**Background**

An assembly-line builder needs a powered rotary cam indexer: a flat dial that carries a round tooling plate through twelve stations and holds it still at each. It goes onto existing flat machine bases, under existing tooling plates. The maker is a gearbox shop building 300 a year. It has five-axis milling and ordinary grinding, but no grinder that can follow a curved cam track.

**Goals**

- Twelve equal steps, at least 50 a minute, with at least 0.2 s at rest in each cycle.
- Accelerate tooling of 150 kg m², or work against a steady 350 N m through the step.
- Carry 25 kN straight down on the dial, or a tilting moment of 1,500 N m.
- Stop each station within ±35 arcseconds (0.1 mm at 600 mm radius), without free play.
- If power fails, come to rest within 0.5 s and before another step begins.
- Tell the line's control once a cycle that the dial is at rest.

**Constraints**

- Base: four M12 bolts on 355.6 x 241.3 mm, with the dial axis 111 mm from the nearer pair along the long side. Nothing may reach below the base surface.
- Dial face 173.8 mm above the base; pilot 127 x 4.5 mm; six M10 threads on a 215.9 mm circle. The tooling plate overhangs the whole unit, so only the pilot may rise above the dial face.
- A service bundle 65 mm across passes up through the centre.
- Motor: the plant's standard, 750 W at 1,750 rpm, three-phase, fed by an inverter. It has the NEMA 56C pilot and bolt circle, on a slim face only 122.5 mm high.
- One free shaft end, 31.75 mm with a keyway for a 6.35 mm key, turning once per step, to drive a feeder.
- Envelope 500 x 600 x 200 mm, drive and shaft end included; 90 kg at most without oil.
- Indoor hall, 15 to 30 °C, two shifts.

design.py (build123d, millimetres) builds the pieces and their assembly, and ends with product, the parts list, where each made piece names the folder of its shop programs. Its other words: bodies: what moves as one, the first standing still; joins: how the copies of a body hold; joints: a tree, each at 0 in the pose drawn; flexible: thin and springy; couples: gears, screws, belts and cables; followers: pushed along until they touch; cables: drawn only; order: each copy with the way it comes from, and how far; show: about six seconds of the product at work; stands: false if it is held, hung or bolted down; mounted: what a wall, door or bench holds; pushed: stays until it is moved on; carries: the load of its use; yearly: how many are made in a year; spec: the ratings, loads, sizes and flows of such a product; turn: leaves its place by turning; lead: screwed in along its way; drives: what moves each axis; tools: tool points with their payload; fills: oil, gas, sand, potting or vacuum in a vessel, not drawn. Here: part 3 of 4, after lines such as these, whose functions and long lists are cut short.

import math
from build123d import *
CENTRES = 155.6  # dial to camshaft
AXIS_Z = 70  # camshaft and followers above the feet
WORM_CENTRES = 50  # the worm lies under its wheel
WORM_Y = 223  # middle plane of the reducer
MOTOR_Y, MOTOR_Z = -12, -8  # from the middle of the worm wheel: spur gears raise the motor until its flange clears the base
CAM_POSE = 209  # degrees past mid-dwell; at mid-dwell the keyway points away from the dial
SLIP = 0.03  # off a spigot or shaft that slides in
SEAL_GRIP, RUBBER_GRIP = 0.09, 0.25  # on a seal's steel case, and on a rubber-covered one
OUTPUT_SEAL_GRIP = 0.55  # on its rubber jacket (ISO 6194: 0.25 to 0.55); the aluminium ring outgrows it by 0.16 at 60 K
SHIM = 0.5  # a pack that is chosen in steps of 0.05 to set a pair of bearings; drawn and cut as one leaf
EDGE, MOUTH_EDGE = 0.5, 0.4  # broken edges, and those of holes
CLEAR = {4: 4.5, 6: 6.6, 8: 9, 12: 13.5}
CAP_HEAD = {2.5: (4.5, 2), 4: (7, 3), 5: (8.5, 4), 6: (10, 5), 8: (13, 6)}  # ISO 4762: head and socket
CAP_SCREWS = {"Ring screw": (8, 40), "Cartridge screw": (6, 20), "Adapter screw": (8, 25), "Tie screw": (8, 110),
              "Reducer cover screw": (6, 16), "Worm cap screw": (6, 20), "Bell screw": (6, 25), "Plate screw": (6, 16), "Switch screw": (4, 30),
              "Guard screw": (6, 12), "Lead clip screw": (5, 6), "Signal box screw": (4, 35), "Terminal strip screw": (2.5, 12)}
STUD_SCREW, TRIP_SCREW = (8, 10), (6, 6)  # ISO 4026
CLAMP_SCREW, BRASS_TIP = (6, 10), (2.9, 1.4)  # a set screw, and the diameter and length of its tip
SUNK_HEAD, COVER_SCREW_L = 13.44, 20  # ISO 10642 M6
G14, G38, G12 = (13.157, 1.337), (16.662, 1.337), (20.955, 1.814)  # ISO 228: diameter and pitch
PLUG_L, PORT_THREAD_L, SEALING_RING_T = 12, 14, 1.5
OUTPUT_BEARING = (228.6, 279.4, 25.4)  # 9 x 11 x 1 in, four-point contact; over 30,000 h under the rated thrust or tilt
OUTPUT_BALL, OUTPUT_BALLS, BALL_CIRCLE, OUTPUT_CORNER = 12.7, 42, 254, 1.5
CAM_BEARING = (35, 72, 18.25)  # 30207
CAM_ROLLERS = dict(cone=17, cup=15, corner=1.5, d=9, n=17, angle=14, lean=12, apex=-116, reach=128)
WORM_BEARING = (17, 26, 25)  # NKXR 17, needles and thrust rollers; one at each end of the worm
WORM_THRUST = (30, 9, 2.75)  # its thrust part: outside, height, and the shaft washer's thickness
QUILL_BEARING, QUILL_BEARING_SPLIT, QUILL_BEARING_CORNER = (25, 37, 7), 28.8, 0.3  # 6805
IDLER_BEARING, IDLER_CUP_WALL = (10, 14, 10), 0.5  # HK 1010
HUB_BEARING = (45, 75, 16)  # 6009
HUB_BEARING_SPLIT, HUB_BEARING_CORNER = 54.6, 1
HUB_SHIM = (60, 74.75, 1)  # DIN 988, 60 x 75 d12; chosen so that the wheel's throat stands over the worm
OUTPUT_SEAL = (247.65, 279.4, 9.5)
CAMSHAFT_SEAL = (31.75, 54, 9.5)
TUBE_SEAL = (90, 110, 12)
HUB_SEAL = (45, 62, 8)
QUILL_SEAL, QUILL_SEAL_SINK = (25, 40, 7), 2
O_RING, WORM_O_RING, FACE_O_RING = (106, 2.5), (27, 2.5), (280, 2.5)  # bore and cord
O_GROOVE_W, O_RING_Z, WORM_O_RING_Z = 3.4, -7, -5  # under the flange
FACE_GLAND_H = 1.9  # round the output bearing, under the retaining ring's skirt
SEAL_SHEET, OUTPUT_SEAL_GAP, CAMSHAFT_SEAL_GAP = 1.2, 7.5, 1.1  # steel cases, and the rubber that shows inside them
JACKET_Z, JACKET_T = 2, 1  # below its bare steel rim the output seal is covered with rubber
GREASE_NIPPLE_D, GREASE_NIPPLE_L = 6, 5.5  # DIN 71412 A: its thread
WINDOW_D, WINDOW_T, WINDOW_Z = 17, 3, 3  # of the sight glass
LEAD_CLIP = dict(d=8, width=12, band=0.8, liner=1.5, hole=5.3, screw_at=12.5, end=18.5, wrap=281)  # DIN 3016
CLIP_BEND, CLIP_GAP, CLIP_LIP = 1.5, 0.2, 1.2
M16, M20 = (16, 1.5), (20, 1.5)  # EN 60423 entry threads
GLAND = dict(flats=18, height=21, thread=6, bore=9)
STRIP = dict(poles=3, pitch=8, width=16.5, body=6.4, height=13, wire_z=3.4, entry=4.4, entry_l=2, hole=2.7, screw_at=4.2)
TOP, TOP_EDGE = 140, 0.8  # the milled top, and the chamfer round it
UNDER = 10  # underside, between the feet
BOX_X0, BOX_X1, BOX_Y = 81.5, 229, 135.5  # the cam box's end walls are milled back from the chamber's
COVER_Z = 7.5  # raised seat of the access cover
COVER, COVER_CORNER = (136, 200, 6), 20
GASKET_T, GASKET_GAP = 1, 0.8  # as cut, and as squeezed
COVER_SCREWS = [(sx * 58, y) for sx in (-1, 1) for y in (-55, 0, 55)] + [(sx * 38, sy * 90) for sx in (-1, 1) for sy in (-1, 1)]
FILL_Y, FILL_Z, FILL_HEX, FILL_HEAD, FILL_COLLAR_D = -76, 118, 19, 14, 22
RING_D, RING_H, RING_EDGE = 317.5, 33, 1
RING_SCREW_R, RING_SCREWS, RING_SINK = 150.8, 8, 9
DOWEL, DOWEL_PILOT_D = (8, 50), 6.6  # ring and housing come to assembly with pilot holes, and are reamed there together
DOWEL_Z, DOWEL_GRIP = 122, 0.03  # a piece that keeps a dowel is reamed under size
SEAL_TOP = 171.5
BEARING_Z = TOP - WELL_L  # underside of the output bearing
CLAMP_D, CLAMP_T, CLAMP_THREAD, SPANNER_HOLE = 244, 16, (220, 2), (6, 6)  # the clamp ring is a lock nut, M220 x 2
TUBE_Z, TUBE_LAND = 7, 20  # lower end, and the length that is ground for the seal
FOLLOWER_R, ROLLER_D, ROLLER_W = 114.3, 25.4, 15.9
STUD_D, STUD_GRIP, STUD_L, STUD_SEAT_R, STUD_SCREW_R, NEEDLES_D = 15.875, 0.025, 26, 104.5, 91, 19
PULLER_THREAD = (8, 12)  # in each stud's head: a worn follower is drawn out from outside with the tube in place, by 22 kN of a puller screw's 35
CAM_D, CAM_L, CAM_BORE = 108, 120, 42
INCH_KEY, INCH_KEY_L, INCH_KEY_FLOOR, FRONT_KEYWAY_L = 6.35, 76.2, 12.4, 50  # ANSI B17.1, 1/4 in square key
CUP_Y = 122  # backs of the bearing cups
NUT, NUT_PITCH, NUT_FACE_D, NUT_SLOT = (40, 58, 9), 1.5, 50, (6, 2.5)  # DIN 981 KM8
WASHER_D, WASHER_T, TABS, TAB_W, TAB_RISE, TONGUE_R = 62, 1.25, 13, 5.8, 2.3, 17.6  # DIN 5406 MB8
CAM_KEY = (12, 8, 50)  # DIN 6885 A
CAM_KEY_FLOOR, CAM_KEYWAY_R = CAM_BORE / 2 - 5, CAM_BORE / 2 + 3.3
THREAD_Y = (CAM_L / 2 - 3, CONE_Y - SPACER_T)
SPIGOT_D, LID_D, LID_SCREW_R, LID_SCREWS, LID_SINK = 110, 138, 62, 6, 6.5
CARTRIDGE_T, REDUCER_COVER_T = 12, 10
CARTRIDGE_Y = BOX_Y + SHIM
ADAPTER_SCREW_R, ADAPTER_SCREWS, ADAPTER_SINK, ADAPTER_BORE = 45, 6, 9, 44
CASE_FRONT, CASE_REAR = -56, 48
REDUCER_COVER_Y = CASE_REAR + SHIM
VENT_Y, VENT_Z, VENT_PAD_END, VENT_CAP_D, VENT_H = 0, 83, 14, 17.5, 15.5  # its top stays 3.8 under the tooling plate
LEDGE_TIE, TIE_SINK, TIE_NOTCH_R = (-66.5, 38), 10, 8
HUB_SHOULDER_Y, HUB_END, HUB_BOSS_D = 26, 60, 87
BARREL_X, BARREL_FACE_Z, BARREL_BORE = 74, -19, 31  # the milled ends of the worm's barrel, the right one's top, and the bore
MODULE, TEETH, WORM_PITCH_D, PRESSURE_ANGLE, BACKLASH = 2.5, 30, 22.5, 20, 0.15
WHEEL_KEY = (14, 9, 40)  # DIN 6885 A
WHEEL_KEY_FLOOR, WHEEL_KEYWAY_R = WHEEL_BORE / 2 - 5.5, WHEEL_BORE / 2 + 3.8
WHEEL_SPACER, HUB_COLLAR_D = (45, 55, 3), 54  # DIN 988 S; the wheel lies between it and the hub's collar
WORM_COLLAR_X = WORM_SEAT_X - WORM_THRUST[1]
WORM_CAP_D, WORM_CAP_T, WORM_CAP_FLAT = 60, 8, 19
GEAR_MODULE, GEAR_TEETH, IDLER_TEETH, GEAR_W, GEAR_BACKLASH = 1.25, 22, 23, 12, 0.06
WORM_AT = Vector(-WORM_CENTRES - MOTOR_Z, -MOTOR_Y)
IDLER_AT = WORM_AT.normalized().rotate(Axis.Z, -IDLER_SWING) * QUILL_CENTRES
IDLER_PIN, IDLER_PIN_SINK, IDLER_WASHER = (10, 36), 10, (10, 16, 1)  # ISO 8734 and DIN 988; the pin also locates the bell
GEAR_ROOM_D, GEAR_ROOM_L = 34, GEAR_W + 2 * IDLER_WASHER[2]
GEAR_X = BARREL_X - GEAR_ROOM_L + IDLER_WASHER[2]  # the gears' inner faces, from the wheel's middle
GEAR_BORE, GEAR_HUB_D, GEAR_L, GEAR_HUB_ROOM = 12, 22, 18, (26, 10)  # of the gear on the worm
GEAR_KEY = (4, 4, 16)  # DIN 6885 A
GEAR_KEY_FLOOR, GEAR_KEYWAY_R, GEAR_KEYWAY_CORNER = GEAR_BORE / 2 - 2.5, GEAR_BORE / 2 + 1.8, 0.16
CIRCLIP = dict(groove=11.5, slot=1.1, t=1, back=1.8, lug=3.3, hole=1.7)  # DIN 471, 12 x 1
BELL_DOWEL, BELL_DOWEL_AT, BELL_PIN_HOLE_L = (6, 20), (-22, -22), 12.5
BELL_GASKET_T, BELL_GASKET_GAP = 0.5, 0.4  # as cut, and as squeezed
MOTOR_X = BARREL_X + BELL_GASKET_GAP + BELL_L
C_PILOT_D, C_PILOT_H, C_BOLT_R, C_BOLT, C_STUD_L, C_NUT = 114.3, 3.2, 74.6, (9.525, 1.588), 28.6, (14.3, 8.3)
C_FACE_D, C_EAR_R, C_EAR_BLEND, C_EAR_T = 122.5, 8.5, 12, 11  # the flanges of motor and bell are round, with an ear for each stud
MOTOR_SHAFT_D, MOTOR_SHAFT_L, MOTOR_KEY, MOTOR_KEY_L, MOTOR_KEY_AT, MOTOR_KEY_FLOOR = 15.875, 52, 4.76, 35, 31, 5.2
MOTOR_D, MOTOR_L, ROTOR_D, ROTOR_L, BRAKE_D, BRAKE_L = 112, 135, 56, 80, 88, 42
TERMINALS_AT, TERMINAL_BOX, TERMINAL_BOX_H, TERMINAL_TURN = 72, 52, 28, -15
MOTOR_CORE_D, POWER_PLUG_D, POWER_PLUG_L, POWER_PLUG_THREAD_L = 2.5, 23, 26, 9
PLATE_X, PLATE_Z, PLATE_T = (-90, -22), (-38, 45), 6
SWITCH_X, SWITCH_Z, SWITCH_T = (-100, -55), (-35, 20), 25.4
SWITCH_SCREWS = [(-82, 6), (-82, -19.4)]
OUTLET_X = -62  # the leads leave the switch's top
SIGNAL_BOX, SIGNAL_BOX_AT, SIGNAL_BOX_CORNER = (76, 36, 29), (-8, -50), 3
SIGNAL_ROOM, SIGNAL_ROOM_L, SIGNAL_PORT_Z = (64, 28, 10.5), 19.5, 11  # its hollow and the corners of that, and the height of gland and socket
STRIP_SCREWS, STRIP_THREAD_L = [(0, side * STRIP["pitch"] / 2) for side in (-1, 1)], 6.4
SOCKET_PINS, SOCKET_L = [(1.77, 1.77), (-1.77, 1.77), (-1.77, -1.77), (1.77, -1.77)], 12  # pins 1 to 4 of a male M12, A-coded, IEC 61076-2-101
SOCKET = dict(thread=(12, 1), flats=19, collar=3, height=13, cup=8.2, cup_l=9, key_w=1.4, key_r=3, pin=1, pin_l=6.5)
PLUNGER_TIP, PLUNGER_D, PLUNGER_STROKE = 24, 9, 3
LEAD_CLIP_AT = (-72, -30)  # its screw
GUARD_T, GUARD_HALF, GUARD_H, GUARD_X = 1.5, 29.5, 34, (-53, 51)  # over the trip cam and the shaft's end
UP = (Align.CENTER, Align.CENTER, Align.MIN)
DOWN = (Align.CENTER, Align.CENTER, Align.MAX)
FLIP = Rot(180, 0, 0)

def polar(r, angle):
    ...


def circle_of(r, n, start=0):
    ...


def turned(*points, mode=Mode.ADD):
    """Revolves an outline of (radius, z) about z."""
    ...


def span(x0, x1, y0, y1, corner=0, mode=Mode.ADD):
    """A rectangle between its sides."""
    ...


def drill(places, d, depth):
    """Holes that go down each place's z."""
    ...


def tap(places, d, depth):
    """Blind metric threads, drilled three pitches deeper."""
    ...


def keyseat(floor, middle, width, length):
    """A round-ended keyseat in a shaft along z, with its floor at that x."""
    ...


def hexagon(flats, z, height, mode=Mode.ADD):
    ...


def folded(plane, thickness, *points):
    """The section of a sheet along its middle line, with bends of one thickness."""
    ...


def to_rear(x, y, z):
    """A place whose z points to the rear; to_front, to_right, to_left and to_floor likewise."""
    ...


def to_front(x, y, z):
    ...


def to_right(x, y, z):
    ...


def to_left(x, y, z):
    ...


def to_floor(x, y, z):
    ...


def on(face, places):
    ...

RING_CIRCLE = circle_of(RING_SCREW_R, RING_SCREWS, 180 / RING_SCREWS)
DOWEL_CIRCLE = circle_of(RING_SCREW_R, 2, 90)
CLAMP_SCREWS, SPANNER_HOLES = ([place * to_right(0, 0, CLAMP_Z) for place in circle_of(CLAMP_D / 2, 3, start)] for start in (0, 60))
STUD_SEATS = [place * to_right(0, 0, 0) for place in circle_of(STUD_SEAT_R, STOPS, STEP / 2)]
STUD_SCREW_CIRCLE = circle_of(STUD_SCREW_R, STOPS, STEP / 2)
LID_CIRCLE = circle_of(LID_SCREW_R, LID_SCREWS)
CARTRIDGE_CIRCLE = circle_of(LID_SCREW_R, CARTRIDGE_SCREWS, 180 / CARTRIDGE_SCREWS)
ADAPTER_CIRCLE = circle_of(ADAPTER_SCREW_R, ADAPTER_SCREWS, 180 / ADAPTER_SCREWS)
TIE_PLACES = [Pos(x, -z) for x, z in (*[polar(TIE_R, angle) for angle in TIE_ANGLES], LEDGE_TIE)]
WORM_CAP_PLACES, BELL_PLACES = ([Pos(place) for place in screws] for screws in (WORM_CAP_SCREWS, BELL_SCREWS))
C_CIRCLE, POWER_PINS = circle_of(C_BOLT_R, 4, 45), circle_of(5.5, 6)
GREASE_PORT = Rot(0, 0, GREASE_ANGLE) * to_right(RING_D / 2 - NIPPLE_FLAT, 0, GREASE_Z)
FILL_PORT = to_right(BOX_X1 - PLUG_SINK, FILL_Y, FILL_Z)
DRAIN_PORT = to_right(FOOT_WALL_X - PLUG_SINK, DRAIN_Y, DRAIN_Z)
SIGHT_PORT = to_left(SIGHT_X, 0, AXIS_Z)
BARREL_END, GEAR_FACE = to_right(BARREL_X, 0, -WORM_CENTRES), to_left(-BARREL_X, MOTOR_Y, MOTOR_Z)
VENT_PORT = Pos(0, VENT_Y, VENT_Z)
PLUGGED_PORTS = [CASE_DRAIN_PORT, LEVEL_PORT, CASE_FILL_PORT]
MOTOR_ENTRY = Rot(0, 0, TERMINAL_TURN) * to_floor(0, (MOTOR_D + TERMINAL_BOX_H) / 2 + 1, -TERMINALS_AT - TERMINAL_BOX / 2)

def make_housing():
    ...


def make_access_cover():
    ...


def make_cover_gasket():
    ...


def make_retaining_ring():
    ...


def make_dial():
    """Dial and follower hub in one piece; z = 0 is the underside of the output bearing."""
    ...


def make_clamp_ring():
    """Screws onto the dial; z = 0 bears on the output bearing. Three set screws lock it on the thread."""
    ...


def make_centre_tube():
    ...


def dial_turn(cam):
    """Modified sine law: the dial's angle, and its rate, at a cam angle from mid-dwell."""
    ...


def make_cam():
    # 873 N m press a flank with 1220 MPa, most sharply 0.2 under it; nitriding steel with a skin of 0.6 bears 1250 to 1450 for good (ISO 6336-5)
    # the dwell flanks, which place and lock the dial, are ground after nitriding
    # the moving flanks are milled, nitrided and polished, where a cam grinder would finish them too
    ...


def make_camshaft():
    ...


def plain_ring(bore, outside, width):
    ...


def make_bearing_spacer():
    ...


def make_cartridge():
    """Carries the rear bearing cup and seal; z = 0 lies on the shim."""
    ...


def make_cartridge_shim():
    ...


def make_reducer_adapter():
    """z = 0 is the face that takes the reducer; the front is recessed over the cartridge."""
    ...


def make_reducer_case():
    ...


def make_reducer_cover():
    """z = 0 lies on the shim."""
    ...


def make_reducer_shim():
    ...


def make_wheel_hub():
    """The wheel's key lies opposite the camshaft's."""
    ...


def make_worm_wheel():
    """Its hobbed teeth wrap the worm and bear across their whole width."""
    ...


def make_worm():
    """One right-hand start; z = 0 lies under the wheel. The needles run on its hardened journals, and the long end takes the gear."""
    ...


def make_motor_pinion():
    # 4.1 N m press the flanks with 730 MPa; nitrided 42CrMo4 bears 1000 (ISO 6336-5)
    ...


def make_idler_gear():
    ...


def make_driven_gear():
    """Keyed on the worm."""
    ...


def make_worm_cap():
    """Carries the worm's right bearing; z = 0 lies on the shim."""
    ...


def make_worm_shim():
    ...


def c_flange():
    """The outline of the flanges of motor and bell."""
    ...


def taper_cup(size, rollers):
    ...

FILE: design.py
def taper_cone(size, rollers):
    """Inner ring, rollers and cage; z = 0 is the back of its cup."""
    (bore, outside, width), wide, d, reach = size, rollers["cone"], rollers["d"], rollers["reach"]
    half, lean = math.radians(rollers["angle"] - rollers["lean"]), math.radians(rollers["lean"])
    long, low, high = 0.68 * wide, width - 0.87 * wide, width - 0.19 * wide
    r_low, r_high = ((z - rollers["apex"]) * math.tan(lean - half) + 0.05 for z in (low, high))
    cage, flare = (bore + outside) / 4 + 0.2 * d, 0.41 * wide * math.tan(lean)
    with BuildPart() as cone:
        with Locations((0, 0, (low + high) / 2)):
            Cone(cage - flare, cage + flare, 0.82 * wide)
            Cone(cage - flare - 0.12 * d, cage + flare - 0.12 * d, 0.82 * wide, mode=Mode.SUBTRACT)
        with Locations(*[place * Pos(0, 0, rollers["apex"]) * Rot(0, rollers["lean"], 0) * Pos(0, 0, reach) for place in circle_of(0, rollers["n"])]):
            Cone((reach - long / 2) * math.tan(half), (reach + long / 2) * math.tan(half), long)
        turned((bore / 2, width - wide), (r_low + 0.12 * d, width - wide), (r_low + 0.12 * d, low), (r_low, low), (r_high, high),
               (r_high + 0.35 * d, high), (r_high + 0.35 * d, width), (bore / 2 + rollers["corner"], width), (bore / 2, width - rollers["corner"]))
    return cone.part


def make_camshaft_bearing_cup():
    return taper_cup(CAM_BEARING, CAM_ROLLERS)


def make_camshaft_bearing_cone():
    return taper_cone(CAM_BEARING, CAM_ROLLERS)

def make_worm_bearing():
    """Outer ring, needles and thrust rollers; z = 0 is the face of its shaft washer."""
    bore, r, (thrust_d, thrust_h, washer) = (WORM_BEARING[0] + SLIP) / 2, WORM_BEARING[1] / 2, WORM_THRUST
    with BuildPart() as bearing:
        turned((bore + 1, washer + SLIP), (thrust_d / 2 - 1, washer + SLIP), (thrust_d / 2 - 1, thrust_h - washer), (thrust_d / 2, thrust_h - washer), (thrust_d / 2, thrust_h),
               (r, thrust_h), (r, WORM_BEARING[2] - EDGE), (r - EDGE, WORM_BEARING[2]), (bore, WORM_BEARING[2]), (bore, thrust_h - washer), (bore + 1, thrust_h - washer))
    return bearing.part


def make_worm_bearing_washer():
    return plain_ring(WORM_BEARING[0], WORM_THRUST[0], WORM_THRUST[2])


def make_idler_bearing():
    """Drawn cup and needles."""
    with BuildPart() as bearing:
        add(plain_ring(IDLER_BEARING[0] + SLIP, *IDLER_BEARING[1:]))
        fillet(bearing.edges().filter_by(GeomType.CIRCLE).group_by(SortBy.RADIUS)[-1], IDLER_CUP_WALL)
    return bearing.part


def make_idler_washer():
    return plain_ring(IDLER_WASHER[0] + 2 * SLIP, *IDLER_WASHER[1:])


def output_race(bore, outside):
    with BuildPart() as race:
        with BuildSketch(Plane.XZ) as section:
            span(bore / 2, outside / 2, 0, OUTPUT_BEARING[2])
            chamfer(section.vertices(), OUTPUT_CORNER)
            with Locations((BALL_CIRCLE / 2, OUTPUT_BEARING[2] / 2)):
                Circle(0.51 * OUTPUT_BALL, mode=Mode.SUBTRACT)
        revolve(axis=Axis.Z)
    return race.part


def make_output_bearing_outer_ring():
    return output_race(BALL_CIRCLE + 0.6 * OUTPUT_BALL, OUTPUT_BEARING[1])


def make_output_bearing_inner_ring():
    return output_race(OUTPUT_BEARING[0], BALL_CIRCLE - 0.6 * OUTPUT_BALL)


def make_output_bearing_balls():
    with BuildPart() as balls:
        with Locations((0, 0, OUTPUT_BEARING[2] / 2 - 0.2 * OUTPUT_BALL)):  # cage
            add(plain_ring(BALL_CIRCLE - 0.35 * OUTPUT_BALL, BALL_CIRCLE + 0.35 * OUTPUT_BALL, 0.8 * OUTPUT_BALL))
        with Locations(*on(Pos(0, 0, OUTPUT_BEARING[2] / 2), circle_of(BALL_CIRCLE / 2, OUTPUT_BALLS))):
            Sphere(OUTPUT_BALL / 2)
    return balls.part


def inner_ring(size, split, corner):
    with BuildPart() as ring:
        add(plain_ring(size[0], split, size[2]))
        fillet(ring.edges().filter_by(GeomType.CIRCLE).group_by(SortBy.RADIUS)[0], corner)
    return ring.part


def outer_ring(size, split, corner):
    """With the balls, whose cage lies a little under its faces."""
    with BuildPart() as ring:
        add(plain_ring(split + 0.1, *size[1:]))
        fillet(ring.edges().filter_by(GeomType.CIRCLE).group_by(SortBy.RADIUS)[-1], corner)
        drill([Pos(0, 0, size[2]), FLIP], size[1] - 0.3 * (size[1] - size[0]), 0.3)
    return ring.part


def make_hub_bearing_inner_ring():
    return inner_ring(HUB_BEARING, HUB_BEARING_SPLIT, HUB_BEARING_CORNER)


def make_hub_bearing_outer_ring():
    return outer_ring(HUB_BEARING, HUB_BEARING_SPLIT, HUB_BEARING_CORNER)


def make_quill_bearing_inner_ring():
    return inner_ring(QUILL_BEARING, QUILL_BEARING_SPLIT, QUILL_BEARING_CORNER)


def make_quill_bearing_outer_ring():
    return outer_ring(QUILL_BEARING, QUILL_BEARING_SPLIT, QUILL_BEARING_CORNER)


def make_wheel_spacer():
    return plain_ring(WHEEL_SPACER[0] + 0.1, *WHEEL_SPACER[1:])


def make_hub_shim():
    return plain_ring(*HUB_SHIM)


def make_follower_stud():
    """Stud, needles and end plates; z = 0 seats on the hub."""
    near, far = FOLLOWER_R - STUD_SEAT_R - ROLLER_W / 2 - 0.05, FOLLOWER_R - STUD_SEAT_R + ROLLER_W / 2
    r, plate, shank = NEEDLES_D / 2, NEEDLES_D / 2 + 1, (STUD_D + STUD_GRIP) / 2
    with BuildPart() as stud:
        turned((0, -STUD_L), (shank - 1, -STUD_L), (shank, 1 - STUD_L), (shank, 0), (plate, 0), (plate, near), (r, near),
               (r, far - 1.5), (plate, far - 1.5), (plate, far), (0, far))
        tap([Pos(0, 0, far)], *PULLER_THREAD)
    return stud.part


def make_follower_roller():
    far = FOLLOWER_R - STUD_SEAT_R + ROLLER_W / 2
    with BuildPart() as roller:
        with Locations((0, 0, far)):
            Cylinder(ROLLER_D / 2, ROLLER_W, align=DOWN)
        chamfer(roller.edges().filter_by(GeomType.CIRCLE), EDGE)
        drill([Pos(0, 0, far)], NEEDLES_D + 0.06, ROLLER_W)
        drill([Pos(0, 0, far)], NEEDLES_D + 2.3, 1.55)
    return roller.part


# ---- Bought: seals

def lip_seal(size):
    """Rubber-covered seal; the air side lies on z = 0."""
    r, room, w = size[0] / 2, (size[1] + RUBBER_GRIP - size[0]) / 2, size[2]
    ring = [(0.93, 0), (1, 0.1), (1, 0.9), (0.93, 1), (0.76, 1), (0.72, 0.95), (0.72, 0.28)]
    lip = [(0.3, 0.28), (0.25, 0.42), (0.3, 0.56), (0.41, 0.62), (0.41, 0.7), (0.36, 0.88), (0.3, 0.95), (0.23, 0.95), (0, 0.72), (0.205, 0.28), (0.22, 0)]
    with BuildPart() as seal:
        turned(*[(r + a * room, b * w) for a, b in ring], *[(r + a * w, b * w) for a, b in lip])
    return seal.part


def seal_case(size, gap):
    """Steel case of a seal, gap away from the shaft; the air side lies on z = 0."""
    inner, outer, wall, w = size[0] / 2 + gap, (size[1] + SEAL_GRIP) / 2, size[1] / 2 - SEAL_SHEET, size[2]
    with BuildPart() as case:
        turned((inner, 0), (outer - 0.8, 0), (outer, 0.8), (outer, w), (wall, w), (wall, SEAL_SHEET), (inner, SEAL_SHEET))
    return case.part


def seal_lip(size, gap):
    """The rubber that is bonded into that case: dust lip and sprung oil lip."""
    r, outer, w, t = size[0] / 2, size[1] / 2 - SEAL_SHEET, size[2], SEAL_SHEET
    with BuildPart() as lip:
        turned((outer, t), (outer, w - 1), (outer - 1, w - 1), (outer - 1, t + 2), (r + 3.5, t + 3), (r + 3, 0.6 * w), (r + 4.5, 0.7 * w), (r + 3.5, w - 1), (r + 1.5, w - 1),
               (r, 0.72 * w), (r + 1.5, t + 3), (r, t + 0.8), (r, t), (r + gap / 3, t), (r + gap / 2, t + 1), (r + gap, t))
    return lip.part


def make_output_seal_case():
    """Below its bare rim the wall steps in under the rubber jacket."""
    inner, rim, t = OUTPUT_SEAL[0] / 2 + OUTPUT_SEAL_GAP, OUTPUT_SEAL[1] / 2, SEAL_SHEET
    wall, end = rim - JACKET_T, OUTPUT_SEAL[2] - JACKET_T
    with BuildPart() as case:
        turned((inner, 0), (rim - 0.8, 0), (rim, 0.8), (rim, JACKET_Z), (wall, JACKET_Z), (wall, end), (wall - t, end), (wall - t, t), (inner, t))
    return case.part


def make_output_seal_lip():
    """The lips, and the jacket that is moulded with them round the case's edge. It keeps its grip as the ring warms."""
    (bore, outside, w), grip = OUTPUT_SEAL, (OUTPUT_SEAL[1] + OUTPUT_SEAL_GRIP) / 2
    wall, end = outside / 2 - JACKET_T, w - JACKET_T
    lining = wall - SEAL_SHEET - JACKET_T
    with BuildPart() as lip:
        add(seal_lip((bore, 2 * wall, w), OUTPUT_SEAL_GAP))
        turned((wall, JACKET_Z), (grip, JACKET_Z), (grip, end), (grip - EDGE, w), (lining, w), (lining, end), (wall, end))
    return lip.part


def make_camshaft_seal_case():
    return seal_case(CAMSHAFT_SEAL, CAMSHAFT_SEAL_GAP)


def make_camshaft_seal_lip():
    return seal_lip(CAMSHAFT_SEAL, CAMSHAFT_SEAL_GAP)


def make_tube_seal():
    return lip_seal(TUBE_SEAL)


def make_hub_seal():
    return lip_seal(HUB_SEAL)


def make_quill_seal():
    return lip_seal(QUILL_SEAL)


def cord_ring(bore, cord):
    with BuildPart() as ring:
        Torus((bore + cord) / 2, cord / 2)
    return ring.part


def make_o_ring():
    return cord_ring(*O_RING)


def make_worm_o_ring():
    return cord_ring(*WORM_O_RING)


def make_face_o_ring():
    return cord_ring(*FACE_O_RING)


# ---- Bought: oil fittings; z = 0 bears on the sealing ring

def plug_body(thread, collar_d, collar_h):
    r = thread[0] / 2
    turned((0, -PLUG_L), (r - 1, -PLUG_L), (r, 1 - PLUG_L), (r, 0), (collar_d / 2, 0), (collar_d / 2, collar_h - EDGE), (collar_d / 2 - EDGE, collar_h), (0, collar_h))


def make_fill_plug():
    with BuildPart() as plug:
        hexagon(FILL_HEX, 0, FILL_HEAD)
        turned((0, 0), (FILL_HEX / 2 + 1, 0), (FILL_HEX / 2 + 1, FILL_HEAD - 1.5), (FILL_HEX / 2 - 1, FILL_HEAD), (0, FILL_HEAD), mode=Mode.INTERSECT)
        plug_body(G38, FILL_COLLAR_D, 2)
        drill([to_floor(0, 0, -PLUG_L)], 6, PLUG_L + 6)  # the oil room breathes through a hole in a flat
        drill([to_rear(0, FILL_HEX / 2, 4.5)], 2, FILL_HEX / 2)
    return plug.part


def make_screw_plug():
    with BuildPart() as plug:
        plug_body(G14, 18, 3)
        hexagon(6, 3, -7, Mode.SUBTRACT)
    return plug.part


def make_drain_plug():
    with BuildPart() as plug:
        add(make_screw_plug())
        with Locations((0, 0, -PLUG_L)):  # magnet
            Cylinder(3.5, 6, align=DOWN)
    return plug.part


def make_sight_glass():
    with BuildPart() as glass:
        plug_body(G12, 26, 2)
        hexagon(27, 1, 7)
        drill([Pos(0, 0, 8)], WINDOW_D, 8 - WINDOW_Z)
        Hole(WINDOW_D / 2 - 1)
    return glass.part


def make_sight_glass_window():
    with BuildPart() as window:
        with Locations((0, 0, WINDOW_Z)):
            Cylinder(WINDOW_D / 2, WINDOW_T, align=UP)
    return window.part


def make_vent_plug():
    with BuildPart() as vent:
        plug_body(G14, 17, 1)
        hexagon(17, 0.5, 7)
        turned((0, 7.5), (6, 7.5), (6, 10), (VENT_CAP_D / 2, 10), (VENT_CAP_D / 2, VENT_H - 1.5), (VENT_CAP_D / 2 - 1.2, VENT_H - 0.3), (0, VENT_H))
        drill([to_floor(0, 0, -PLUG_L)], 5, PLUG_L + 10.5)
        drill([to_right(6, 0, 8.75)], 2, 12)
    return vent.part


def make_grease_nipple():
    r = GREASE_NIPPLE_D / 2
    with BuildPart() as nipple:
        turned((0, -GREASE_NIPPLE_L), (r - 0.6, -GREASE_NIPPLE_L), (r, 0.6 - GREASE_NIPPLE_L), (r, 3), (2.45, 4.4), (2.45, 5.8), (3.25, 6.8), (3.25, 7.9),
               (1.6, 10.5), (1, 10.5), (1, 10), (0, 10))
        with BuildSketch():
            RegularPolygon(3.5, 6, major_radius=False, rotation=30)
        extrude(amount=3)
        with Locations((0, 0, 9.6)):  # the ball that closes it
            Sphere(0.9)
        drill([to_floor(0, 0, -GREASE_NIPPLE_L)], 2.5, GREASE_NIPPLE_L + 3)
    return nipple.part


def make_small_sealing_ring():
    return plain_ring(14, 18, SEALING_RING_T)


def make_fill_sealing_ring():
    return plain_ring(17, 21, SEALING_RING_T)


def make_glass_sealing_ring():
    return plain_ring(21, 26, SEALING_RING_T)


# ---- Bought: fasteners and keys

def cap_screw(d, length):
    head, socket = CAP_HEAD[d]
    with BuildPart() as screw:
        turned((0, -length), (d / 2 - 0.6, -length), (d / 2, 0.6 - length), (d / 2, 0), (head / 2, 0), (head / 2, 0.9 * d), (head / 2 - 0.1 * d, d), (0, d))
        hexagon(socket, d, -0.55 * d, Mode.SUBTRACT)
    return screw.part


def make_ring_screw():
    return cap_screw(*CAP_SCREWS["Ring screw"])


def make_clamp_screw():
    """Its brass tip bears on z = -length."""
    (d, length), (tip_d, tip_l) = CLAMP_SCREW, BRASS_TIP
    with BuildPart() as screw:
        add(set_screw(d, length - tip_l))
        with Locations((0, 0, -length)):
            Cylinder(tip_d / 2, tip_l, align=UP)
    return screw.part


def make_cartridge_screw():
    return cap_screw(*CAP_SCREWS["Cartridge screw"])


def make_adapter_screw():
    return cap_screw(*CAP_SCREWS["Adapter screw"])


def make_tie_screw():
    return cap_screw(*CAP_SCREWS["Tie screw"])


def make_reducer_cover_screw():
    return cap_screw(*CAP_SCREWS["Reducer cover screw"])


def make_worm_cap_screw():
    return cap_screw(*CAP_SCREWS["Worm cap screw"])


def make_bell_screw():
    return cap_screw(*CAP_SCREWS["Bell screw"])


def make_plate_screw():
    return cap_screw(*CAP_SCREWS["Plate screw"])


def make_switch_screw():
    return cap_screw(*CAP_SCREWS["Switch screw"])


def make_guard_screw():
    return cap_screw(*CAP_SCREWS["Guard screw"])


def make_lead_clip_screw():
    return cap_screw(*CAP_SCREWS["Lead clip screw"])


def make_signal_box_screw():
    return cap_screw(*CAP_SCREWS["Signal box screw"])


def make_terminal_strip_screw():
    return cap_screw(*CAP_SCREWS["Terminal strip screw"])


def make_access_cover_screw():
    with BuildPart() as screw:
        turned((0, -COVER_SCREW_L), (2.4, -COVER_SCREW_L), (3, 0.6 - COVER_SCREW_L), (3, 3 - SUNK_HEAD / 2), (SUNK_HEAD / 2, 0), (0, 0))
        hexagon(4, 0, -2.6, Mode.SUBTRACT)
    return screw.part


def set_screw(d, length):
    with BuildPart() as screw:
        turned((0, -length), (d / 2 - 0.6, -length), (d / 2, 0.6 - length), (d / 2, 0), (0, 0))
        hexagon(d / 2, 0, -0.39 * length, Mode.SUBTRACT)
    return screw.part


def make_follower_set_screw():
    return set_screw(*STUD_SCREW)


def make_trip_set_screw():
    return set_screw(*TRIP_SCREW)


def make_motor_stud():
    with BuildPart() as stud:
        Cylinder(C_BOLT[0] / 2, C_STUD_L, align=UP)
        chamfer(stud.edges().filter_by(GeomType.CIRCLE), 0.8)
    return stud.part


def make_motor_nut():
    flats, height = C_NUT
    with BuildPart() as nut:
        hexagon(flats, 0, height)
        turned((0, 0), (flats / 2, 0), (flats, height / 2), (flats / 2, height), (0, height), mode=Mode.INTERSECT)
        Hole(C_BOLT[0] / 2)
    return nut.part


def dowel(d, length):
    with BuildPart() as pin:
        turned((0, 0), (0.45 * d, 0), (d / 2, 0.2 * d), (d / 2, length - 0.6), (d / 2 - 0.6, length), (0, length))
    return pin.part


def make_ring_dowel():
    return dowel(*DOWEL)


def make_idler_pin():
    return dowel(*IDLER_PIN)


def make_bell_dowel():
    return dowel(*BELL_DOWEL)


def make_gear_circlip():
    inner, lug = CIRCLIP["groove"] / 2, CIRCLIP["lug"]
    with BuildPart() as clip:
        with BuildSketch():
            with Locations((0, 0.2 * CIRCLIP["back"])):  # it thins toward its lugs
                Circle(inner + 0.8 * CIRCLIP["back"])
            span(-1.5 * lug, 1.5 * lug, -inner - lug, -0.6 * inner)
            Circle(inner + lug, mode=Mode.INTERSECT)
            Circle(inner, mode=Mode.SUBTRACT)
            span(-lug / 2, lug / 2, -2 * inner, 0, mode=Mode.SUBTRACT)
            with Locations(*[polar(inner + lug / 2, -90 + side * 26) for side in (-1, 1)]):
                Circle(CIRCLIP["hole"] / 2, mode=Mode.SUBTRACT)
        extrude(amount=CIRCLIP["t"])
    return clip.part


def make_cam_nut():
    bore, outside, width = NUT
    with BuildPart() as nut:
        turned((bore / 2, 0), (NUT_FACE_D / 2, 0), (outside / 2, 2.5), (outside / 2, width - EDGE), (outside / 2 - EDGE, width), (bore / 2, width))
        with PolarLocations(outside / 2, 4):  # for the spanner and the washer's tab
            Box(2 * NUT_SLOT[1], NUT_SLOT[0], width, align=UP, mode=Mode.SUBTRACT)
    return nut.part


def make_tab_washer():
    """The tongue lies in the shaft's slot, and one tab is bent into the nut."""
    middle, root, slot = WASHER_T / 2, NUT_FACE_D / 2, NUT[1] / 2 - NUT_SLOT[1] + WASHER_T
    with BuildPart(mode=Mode.PRIVATE) as tab:
        extrude(folded(Plane.XZ, WASHER_T, (root - 2, middle), (root + 1, middle), (WASHER_D / 2, middle + TAB_RISE)), amount=TAB_W / 2, both=True)
    with BuildPart() as washer:
        with BuildSketch():
            Circle(root)
            Circle(NUT[0] / 2 + 0.1, mode=Mode.SUBTRACT)
            span(TONGUE_R, root - 1, -TAB_W / 2, TAB_W / 2)
        extrude(amount=WASHER_T)
        with Locations(*circle_of(0, TABS)[1:]):
            add(tab.part)
        extrude(folded(Plane.XZ, WASHER_T, (root - 2, middle), (slot, middle), (slot, 2 * TAB_RISE + WASHER_T)), amount=TAB_W / 2, both=True)
    return washer.part


def parallel_key(width, height, length):
    """It stands on z = 0, its length along x."""
    with BuildPart() as key:
        with BuildSketch():
            SlotOverall(length, width)
        extrude(amount=height)
        chamfer(key.edges().filter_by(Plane.XY), EDGE)
    return key.part


def make_cam_key():
    return parallel_key(*CAM_KEY)


def make_wheel_key():
    return parallel_key(*WHEEL_KEY)


def make_gear_key():
    return parallel_key(*GEAR_KEY)


def make_reducer_key():
    return parallel_key(INCH_KEY, INCH_KEY, INCH_KEY_L)


def make_motor_key():
    return parallel_key(MOTOR_KEY, MOTOR_KEY, MOTOR_KEY_L)


# ---- Bought: motor, switch and socket

def make_motor_case():
    """The NEMA 56C face lies on z = 0, the shaft points along +z; the spring brake stands on the far end shield."""
    r, frame, end = MOTOR_D / 2, MOTOR_D / 2 - 6, -MOTOR_L - BRAKE_L
    lid = Rot(0, 0, TERMINAL_TURN) * to_rear(0, r + TERMINAL_BOX_H, -TERMINALS_AT)
    with BuildPart() as motor:
        turned((0, end), (BRAKE_D / 2 - 3, end), (BRAKE_D / 2, end + 3), (BRAKE_D / 2, -MOTOR_L), (r - 6, -MOTOR_L), (r - 2, 4 - MOTOR_L), (r - 2, 16 - MOTOR_L), (frame, 16 - MOTOR_L),
               (frame, -22), (r - 2, -22), (r - 2, 0), ((C_PILOT_D - SLIP) / 2, 0), ((C_PILOT_D - SLIP) / 2, C_PILOT_H), (0, C_PILOT_H))
        extrude(c_flange(), amount=-C_EAR_T)
        with BuildSketch(Plane.XY.offset(-22)):  # cooling fins
            with PolarLocations(frame + 2, 24):
                Rectangle(8, 3)
        extrude(amount=38 - MOTOR_L)
        with BuildSketch(Plane(lid)):  # terminal box
            RectangleRounded(TERMINAL_BOX, TERMINAL_BOX, 6)
        extrude(amount=-44)
        with BuildSketch(Plane(lid)):  # its lid
            RectangleRounded(TERMINAL_BOX + 2, TERMINAL_BOX + 2, 7)
        extrude(amount=4)
        with Locations(*on(lid * Pos(0, 0, 4), circle_of(0.55 * TERMINAL_BOX, 4, 45)), *on(to_floor(0, 0, end), circle_of(BRAKE_D / 2 - 8, 3))):
            add(cap_screw(4, 8))  # screws of the lid and the brake
        drill([MOTOR_ENTRY], M20[0], POWER_PLUG_THREAD_L + 3)
        drill([MOTOR_ENTRY], M20[0] - M20[1], TERMINAL_BOX / 2)
        drill(C_CIRCLE, C_BOLT[0], C_EAR_T)
        drill([Pos(0, 0, C_PILOT_H)], 17.1, -end - 6)
        with Locations((0, 0, -MOTOR_L / 2)):
            Cylinder(ROTOR_D / 2 + 0.5, ROTOR_L + 0.2, mode=Mode.SUBTRACT)
    return motor.part


def make_motor_shaft():
    r, end = (MOTOR_SHAFT_D - 0.01) / 2, 12 - MOTOR_L - BRAKE_L
    with BuildPart() as shaft:
        turned((0, end), (8.5, end), (8.5, 4), (r, 4), (r, MOTOR_SHAFT_L - EDGE), (r - EDGE, MOTOR_SHAFT_L), (0, MOTOR_SHAFT_L))
        with Locations((0, 0, -MOTOR_L / 2)):
            Cylinder(ROTOR_D / 2, ROTOR_L)
        keyseat(MOTOR_KEY_FLOOR, MOTOR_KEY_AT, MOTOR_KEY, MOTOR_KEY_L)
    return shaft.part


def make_power_plug():
    """M23 inlet for three phases, earth and the brake; z = 0 seats on the motor's terminal box."""
    r, floor = POWER_PLUG_D / 2, POWER_PLUG_L - 14
    with BuildPart() as plug:
        turned((0, -POWER_PLUG_THREAD_L), (M20[0] / 2, -POWER_PLUG_THREAD_L), (M20[0] / 2, 0), (r, 0), (r, POWER_PLUG_L), (r - 1.5, POWER_PLUG_L), (r - 1.5, floor), (0, floor))
        hexagon(POWER_PLUG_D + 2, 0, 6)
        with Locations(*on(Pos(0, 0, floor), POWER_PINS)):
            Cylinder(1, 10, align=UP)
    return plug.part


def make_cycle_switch():
    """Laid out like its plate, about the camshaft's axis; z = 0 is its middle plane."""
    nose = to_right(SWITCH_X[1], 0, 0)
    with BuildPart() as switch:
        with BuildSketch():
            span(*SWITCH_X, *SWITCH_Z, corner=2)
        extrude(amount=SWITCH_T / 2, both=True)
        with Locations((SWITCH_X[0] + 1.5, sum(SWITCH_Z) / 2)):  # rim of the terminal cover
            Box(3, SWITCH_Z[1] - SWITCH_Z[0] + 2, SWITCH_T)
        with BuildSketch(Plane(nose)):
            RegularPolygon(10, 6)
        extrude(amount=5)
        with Locations(nose):
            Cylinder(7, 14, align=UP)
        with Locations(to_rear(OUTLET_X, SWITCH_Z[1], 0)):  # gland for the leads
            Cylinder(6, 4, align=UP)
        drill([nose * Pos(0, 0, 14)], PLUNGER_D + 0.1, 24 + PLUNGER_STROKE)
        drill([Pos(x, z, SWITCH_T / 2) for x, z in SWITCH_SCREWS], CLEAR[4], SWITCH_T)
    return switch.part


def make_switch_plunger():
    with BuildPart() as plunger:
        with Locations(to_right(SWITCH_X[1] - 10, 0, 0)):
            Cylinder(PLUNGER_D / 2, 4 - PLUNGER_TIP - SWITCH_X[1], align=UP)
        with Locations((-PLUNGER_TIP - 6, 0)):  # roller
            Cylinder(6, 5)
    return plunger.part


def make_signal_socket():
    """It takes the female end of a sensor cable. Its wires are potted into its back; that of pin 3 is cut back and capped."""
    r, height, floor = SOCKET["thread"][0] / 2, SOCKET["height"], SOCKET["height"] - SOCKET["cup_l"]
    with BuildPart() as socket:
        turned((0, -SOCKET_L), (M16[0] / 2, -SOCKET_L), (M16[0] / 2, 0), (r, 0), (r, height), (0, height))
        hexagon(SOCKET["flats"], 0, SOCKET["collar"])
        with BuildSketch(Plane.XY.offset(floor)):  # cup, with its key
            Circle(SOCKET["cup"] / 2)
            span(-SOCKET["key_w"] / 2, SOCKET["key_w"] / 2, SOCKET["key_r"], r, mode=Mode.SUBTRACT)
        extrude(amount=SOCKET["cup_l"], mode=Mode.SUBTRACT)
        with Locations(*[(x, y, floor) for x, y in SOCKET_PINS]):
            Cylinder(SOCKET["pin"] / 2, SOCKET["pin_l"], align=UP)
    return socket.part


def strip_entry(k, side):
    """Where a wire enters a pole of the terminal strip."""
    return Pos(side * STRIP["width"] / 2, (k - 1) * STRIP["pitch"], STRIP["wire_z"]) * Rot(0, side * 90, 0)


def make_lead_gland():
    """M16, with an insert that seals round three leads; z = 0 seats on the signal box."""
    r, height = M16[0] / 2, GLAND["height"]
    with BuildPart() as gland:
        turned((0, -GLAND["thread"]), (r, -GLAND["thread"]), (r, height - 3), (r - 2, height), (0, height))
        hexagon(GLAND["flats"], 0, 5)
        hexagon(GLAND["flats"], 6, 8)
        Hole(GLAND["bore"] / 2)
    return gland.part


def make_terminal_strip():
    """It stands on z = 0; the wires enter along x."""
    with BuildPart() as strip:
        Box(2 * STRIP["hole"], (STRIP["poles"] - 1) * STRIP["pitch"], STRIP["body"], align=UP)  # web
        with GridLocations(1, STRIP["pitch"], 1, STRIP["poles"]):
            Box(STRIP["width"], STRIP["pitch"] - 1, STRIP["body"], align=UP)
            with GridLocations(2 * STRIP["screw_at"], 1, 2, 1):  # shafts of the clamp screws
                Cylinder(3, STRIP["height"], align=UP)
                with Locations((0, 0, STRIP["height"])):
                    Cylinder(2.2, 3, align=DOWN, mode=Mode.SUBTRACT)
        drill([strip_entry(k, side) for k in range(STRIP["poles"]) for side in (-1, 1)], STRIP["entry"], STRIP["entry_l"])
        with Locations(*STRIP_SCREWS):
            Hole(STRIP["hole"] / 2)
    return strip.part


def clip_loop(clip):
    """The middle of a P-clip's loop; its screw stands on the origin."""
    return Pos(-clip["screw_at"], 0, clip["d"] / 2 + clip["liner"] + clip["band"])


def clip_band(clip):
    t, (x, _, z) = clip["band"], clip_loop(clip).position
    r, bend, upper, end = z - t / 2, CLIP_BEND + t / 2, 1.5 * t + CLIP_GAP, x + clip["end"]
    fall = math.degrees(math.asin((z - upper - bend) / (r + bend)))
    knee = x + polar(r + bend, fall)[0]
    with BuildPart() as band:
        with BuildSketch(Plane.XZ):
            with BuildLine():
                Line((end, t / 2), (x, t / 2))
                CenterArc((x, z), r, -90, -270 - fall)
                CenterArc((knee, upper + bend), bend, 180 - fall, 90 + fall)
                Line((knee, upper), (end, upper))
            trace(line_width=t)
        extrude(amount=clip["width"] / 2, both=True)
        drill([Pos(0, 0, upper + t / 2)], clip["hole"], upper + t)
        fillet(band.edges().filter_by(Axis.Z).group_by(Axis.X)[-1], 0.4 * clip["width"])
    return band.part


def clip_liner(clip):
    t, half, (x, _, z) = clip["band"], clip["width"] / 2, clip_loop(clip).position
    with BuildPart() as liner:
        with BuildSketch(Plane.YZ.offset(x)):  # a channel that grips the band's edges
            span(-half - CLIP_LIP, half + CLIP_LIP, 0, t + clip["liner"])
            span(-half, half, 0, t, mode=Mode.SUBTRACT)
        revolve(axis=Axis((x, 0, z), (0, 1, 0)), revolution_arc=clip["wrap"])
    return liner.part


def make_lead_clip_band():
    return clip_band(LEAD_CLIP)


def make_lead_clip_liner():
    return clip_liner(LEAD_CLIP)


# ---- Places in the product; it stands on the housing's soles, with the whole drive above them

def meshed(turn, teeth, way, mate):
    """The angle of a gear with mate teeth, which lies that way from one that stands at the angle turn."""
    toward = math.degrees(math.atan2(way.Y, way.X))
    return toward + 180 + (180 - (turn - toward) * teeth) / mate


DIAL_POSE = dial_turn(CAM_POSE)[0]
WORM_POSE = TEETH * (CAM_POSE - 270) % 360  # a groove lies on top when a tooth points straight down
IDLER_POSE = meshed(WORM_POSE, GEAR_TEETH, IDLER_AT - WORM_AT, IDLER_TEETH)
MOTOR_POSE = meshed(IDLER_POSE, IDLER_TEETH, -IDLER_AT, GEAR_TEETH)
PLATE_Y = WORM_Y + REDUCER_COVER_Y + REDUCER_COVER_T + PLATE_T  # rear face of the switch plate
SWITCH_Y = PLATE_Y + SWITCH_T / 2
DIAL = Rot(0, 0, DIAL_POSE)
BORE = to_rear(CENTRES, 0, AXIS_Z)
SHAFT = BORE * Rot(0, 0, -CAM_POSE)
WHEEL = SHAFT * Pos(0, 0, WORM_Y) * Rot(0, 0, 180)
CASE = Pos(CENTRES, WORM_Y, AXIS_Z)
BARREL = CASE * to_left(0, 0, -WORM_CENTRES)
WORM = BARREL * Rot(0, 0, WORM_POSE)
CAP = CASE * BARREL_END * Pos(0, 0, SHIM)
INPUT = CASE * to_left(0, MOTOR_Y, MOTOR_Z)
IDLER_AXIS = INPUT * Pos(IDLER_AT)
PINION = INPUT * Rot(0, 0, MOTOR_POSE)
BELL = INPUT * Pos(0, 0, BARREL_X + BELL_GASKET_GAP)
MOTOR = CASE * to_right(-MOTOR_X, MOTOR_Y, MOTOR_Z)
ROTOR = PINION * Pos(0, 0, MOTOR_X) * FLIP
POWER_PLUG = MOTOR * MOTOR_ENTRY
SWITCH = to_front(CENTRES, SWITCH_Y, AXIS_Z)
SIGNAL = to_rear(CENTRES + SIGNAL_BOX_AT[0], PLATE_Y + GASKET_GAP, AXIS_Z + SIGNAL_BOX_AT[1])
TERMINALS = SIGNAL * to_floor(0, 0, SIGNAL_ROOM_L)
GUARD = to_front(CENTRES, PLATE_Y - PLATE_T + GUARD_H, AXIS_Z)
LEAD_HOLD = to_front(CENTRES + LEAD_CLIP_AT[0], PLATE_Y - PLATE_T, AXIS_Z + LEAD_CLIP_AT[1])
SEALED = Pos(0, 0, SEALING_RING_T)


def at(z):
    return Pos(0, 0, z)


def both_ends(axis, place):
    """A place on an axis, and the same place seen from the axis's other end."""
    return [axis * FLIP * place, axis * place]


if __name__ == "__main__":
    ring_screw, clamp_screw, cartridge_screw, adapter_screw = make_ring_screw(), make_clamp_screw(), make_cartridge_screw(), make_adapter_screw()
    tie_screw, reducer_cover_screw, worm_cap_screw = make_tie_screw(), make_reducer_cover_screw(), make_worm_cap_screw()
    bell_screw, plate_screw, switch_screw, access_cover_screw = make_bell_screw(), make_plate_screw(), make_switch_screw(), make_access_cover_screw()
    follower_stud, follower_roller, follower_set_screw, guard_screw = make_follower_stud(), make_follower_roller(), make_follower_set_screw(), make_guard_screw()
    camshaft_cup, camshaft_cone, worm_bearing, worm_washer = make_camshaft_bearing_cup(), make_camshaft_bearing_cone(), make_worm_bearing(), make_worm_bearing_washer()
    signal_box_screw, terminal_strip_screw, motor_stud, motor_nut = make_signal_box_screw(), make_terminal_strip_screw(), make_motor_stud(), make_motor_nut()
    hub_outer, hub_inner, hub_seal, o_ring = make_hub_bearing_outer_ring(), make_hub_bearing_inner_ring(), make_hub_seal(), make_o_ring()
    camshaft_seal_case, camshaft_seal_lip, small_sealing_ring, tab_washer = make_camshaft_seal_case(), make_camshaft_seal_lip(), make_small_sealing_ring(), make_tab_washer()
    ring_dowel, cam_nut, bearing_spacer, idler_washer, screw_plug = make_ring_dowel(), make_cam_nut(), make_bearing_spacer(), make_idler_washer(), make_screw_plug()
    camshaft_seals = [BORE * at(-BOX_Y), BORE * at(CARTRIDGE_Y + CARTRIDGE_T) * FLIP]

    assembly = Compound(children=[
        make_housing(),  # Housing-1
        to_floor(CENTRES, 0, COVER_Z) * make_cover_gasket(),  # Cover gasket-1
        to_floor(CENTRES, 0, COVER_Z - GASKET_GAP) * make_access_cover(),  # Access cover-1
        *[to_floor(CENTRES + x, y, COVER_Z - GASKET_GAP - COVER[2]) * access_cover_screw for x, y in COVER_SCREWS],  # Access cover screw
        FILL_PORT * make_fill_sealing_ring(),  # Fill sealing ring-1
        FILL_PORT * SEALED * make_fill_plug(),  # Fill plug-1
        DRAIN_PORT * SEALED * make_drain_plug(),  # Drain plug-1
        SIGHT_PORT * make_glass_sealing_ring(),  # Glass sealing ring-1
        SIGHT_PORT * SEALED * make_sight_glass(),  # Sight glass-1
        SIGHT_PORT * SEALED * make_sight_glass_window(),  # Sight glass window-1
        *[port * small_sealing_ring for port in [DRAIN_PORT, *on(CASE, [VENT_PORT, *PLUGGED_PORTS])]],  # Small sealing ring
        at(UNDER + EDGE) * make_tube_seal(),  # Tube seal-1
        at(TOP) * make_retaining_ring(),  # Retaining ring-1
        at(BEARING_Z + FACE_GLAND_H / 2) * make_face_o_ring(),  # Face O-ring-1
        at(TOP) * GREASE_PORT * make_grease_nipple(),  # Grease nipple-1
        *[place * ring_screw for place in on(at(TOP + RING_H - RING_SINK), RING_CIRCLE)],  # Ring screw
        *[place * ring_dowel for place in on(at(DOWEL_Z), DOWEL_CIRCLE)],  # Ring dowel
        at(SEAL_TOP) * FLIP * make_output_seal_case(),  # Output seal case-1
        at(SEAL_TOP) * FLIP * make_output_seal_lip(),  # Output seal lip-1
        at(BEARING_Z) * make_output_bearing_outer_ring(),  # Output bearing outer ring-1
        DIAL * at(BEARING_Z) * make_output_bearing_balls(),  # Output bearing balls-1
        DIAL * at(BEARING_Z) * make_output_bearing_inner_ring(),  # Output bearing inner ring-1
        DIAL * at(BEARING_Z) * make_dial(),  # Dial-1
        DIAL * at(TUBE_Z) * make_centre_tube(),  # Centre tube-1
        DIAL * at(BEARING_Z) * FLIP * make_clamp_ring(),  # Clamp ring-1
        *[place * at(CLAMP_SCREW[1] - (CLAMP_D - CLAMP_THREAD[0]) / 2) * clamp_screw for place in on(DIAL * at(BEARING_Z) * FLIP, CLAMP_SCREWS)],  # Clamp screw
        *[place * follower_stud for place in on(DIAL * at(AXIS_Z), STUD_SEATS)],  # Follower stud
        *[place * follower_roller for place in on(DIAL * at(AXIS_Z), STUD_SEATS)],  # Follower roller
        *[place * follower_set_screw for place in on(DIAL * at(AXIS_Z - STUD_D / 2 - STUD_SCREW[1]) * FLIP, STUD_SCREW_CIRCLE)],  # Follower set screw
        SHAFT * make_camshaft(),  # Camshaft-1
        SHAFT * make_cam(),  # Cam-1
        SHAFT * to_right(CAM_KEY_FLOOR, 0, 0) * make_cam_key(),  # Cam key-1
        *[place * tab_washer for place in both_ends(SHAFT, at(CAM_L / 2))],  # Tab washer
        *[place * cam_nut for place in both_ends(SHAFT, at(CAM_L / 2 + WASHER_T))],  # Cam nut
        *[place * bearing_spacer for place in both_ends(SHAFT, at(THREAD_Y[1]))],  # Bearing spacer
        *[place * camshaft_cone for place in both_ends(SHAFT, at(CUP_Y) * FLIP)],  # Camshaft bearing cone
        *[place * camshaft_cup for place in both_ends(BORE, at(CUP_Y) * FLIP)],  # Camshaft bearing cup
        *[place * camshaft_seal_case for place in camshaft_seals],  # Camshaft seal case
        *[place * camshaft_seal_lip for place in camshaft_seals],  # Camshaft seal lip
        BORE * at(BOX_Y) * make_cartridge_shim(),  # Cartridge shim-1
        BORE * at(CARTRIDGE_Y) * make_cartridge(),  # Cartridge-1
        *[BORE * at(y + O_RING_Z) * o_ring for y in (CARTRIDGE_Y, WORM_Y + REDUCER_COVER_Y)],  # O-ring
        *[place * cartridge_screw for place in on(BORE * at(CARTRIDGE_Y + CARTRIDGE_T - LID_SINK), CARTRIDGE_CIRCLE)],  # Cartridge screw
        BORE * at(WORM_Y + CASE_FRONT) * make_reducer_adapter(),  # Reducer adapter-1
        *[place * adapter_screw for place in on(BORE * at(WORM_Y + CASE_FRONT - ADAPTER_SINK), ADAPTER_CIRCLE)],  # Adapter screw
        SHAFT * to_right(INCH_KEY_FLOOR, 0, WORM_Y) * make_reducer_key(),  # Reducer key-1
        CASE * make_reducer_case(),  # Reducer case-1
        *[place * tie_screw for place in on(BORE * at(WORM_Y + CASE_REAR - TIE_SINK), TIE_PLACES)],  # Tie screw
        CASE * VENT_PORT * SEALED * make_vent_plug(),  # Vent plug-1
        *[CASE * port * SEALED * screw_plug for port in PLUGGED_PORTS],  # Screw plug
        BORE * at(WORM_Y - HUB_SHOULDER_Y - HUB_BEARING[2]) * FLIP * make_hub_shim(),  # Hub shim-1
        BORE * at(WORM_Y + CASE_REAR) * make_reducer_shim(),  # Reducer shim-1
        BORE * at(WORM_Y + REDUCER_COVER_Y) * make_reducer_cover(),  # Reducer cover-1
        *[place * reducer_cover_screw for place in on(BORE * at(WORM_Y + REDUCER_COVER_Y + REDUCER_COVER_T - LID_SINK), LID_CIRCLE)],  # Reducer cover screw
        SHAFT * at(WORM_Y) * make_wheel_hub(),  # Wheel hub-1
        WHEEL * make_worm_wheel(),  # Worm wheel-1
        WHEEL * to_right(WHEEL_KEY_FLOOR, 0, 0) * make_wheel_key(),  # Wheel key-1
        WHEEL * at(-HUB_SHOULDER_Y) * make_wheel_spacer(),  # Wheel spacer-1
        *[place * hub_inner for place in both_ends(SHAFT * at(WORM_Y), at(HUB_SHOULDER_Y))],  # Hub bearing inner ring
        *[place * hub_outer for place in both_ends(BORE * at(WORM_Y), at(HUB_SHOULDER_Y))],  # Hub bearing outer ring
        *[place * hub_seal for place in both_ends(BORE * at(WORM_Y), at(CASE_REAR + REDUCER_COVER_T) * FLIP)],  # Hub seal
        WORM * make_worm(),  # Worm-1
        *[place * worm_washer for place in both_ends(WORM, at(WORM_COLLAR_X))],  # Worm bearing washer
        *[place * worm_bearing for place in both_ends(BARREL, at(WORM_COLLAR_X))],  # Worm bearing
        CASE * BARREL_END * make_worm_shim(),  # Worm shim-1
        CAP * at(WORM_O_RING_Z) * make_worm_o_ring(),  # Worm O-ring-1
        CAP * make_worm_cap(),  # Worm cap-1
        *[place * worm_cap_screw for place in on(CAP * at(WORM_CAP_T), WORM_CAP_PLACES)],  # Worm cap screw
        WORM * at(GEAR_X) * make_driven_gear(),  # Driven gear-1
        WORM * to_right(GEAR_KEY_FLOOR, 0, GEAR_X + GEAR_L / 2) * make_gear_key(),  # Gear key-1
        WORM * at(GEAR_X + GEAR_L) * make_gear_circlip(),  # Gear circlip-1
        IDLER_AXIS * at(BARREL_X - GEAR_ROOM_L - IDLER_PIN_SINK) * make_idler_pin(),  # Idler pin-1
        *[place * idler_washer for place in on(IDLER_AXIS, [at(BARREL_X - GEAR_ROOM_L), at(BARREL_X + BELL_GASKET_GAP) * FLIP])],  # Idler washer
        IDLER_AXIS * at(GEAR_X) * Rot(0, 0, IDLER_POSE) * make_idler_gear(),  # Idler gear-1
        IDLER_AXIS * at(GEAR_X + (GEAR_W - IDLER_BEARING[2]) / 2) * make_idler_bearing(),  # Idler bearing-1
        PINION * make_motor_pinion(),  # Motor pinion-1
        BELL * make_quill_bearing_inner_ring(),  # Quill bearing inner ring-1
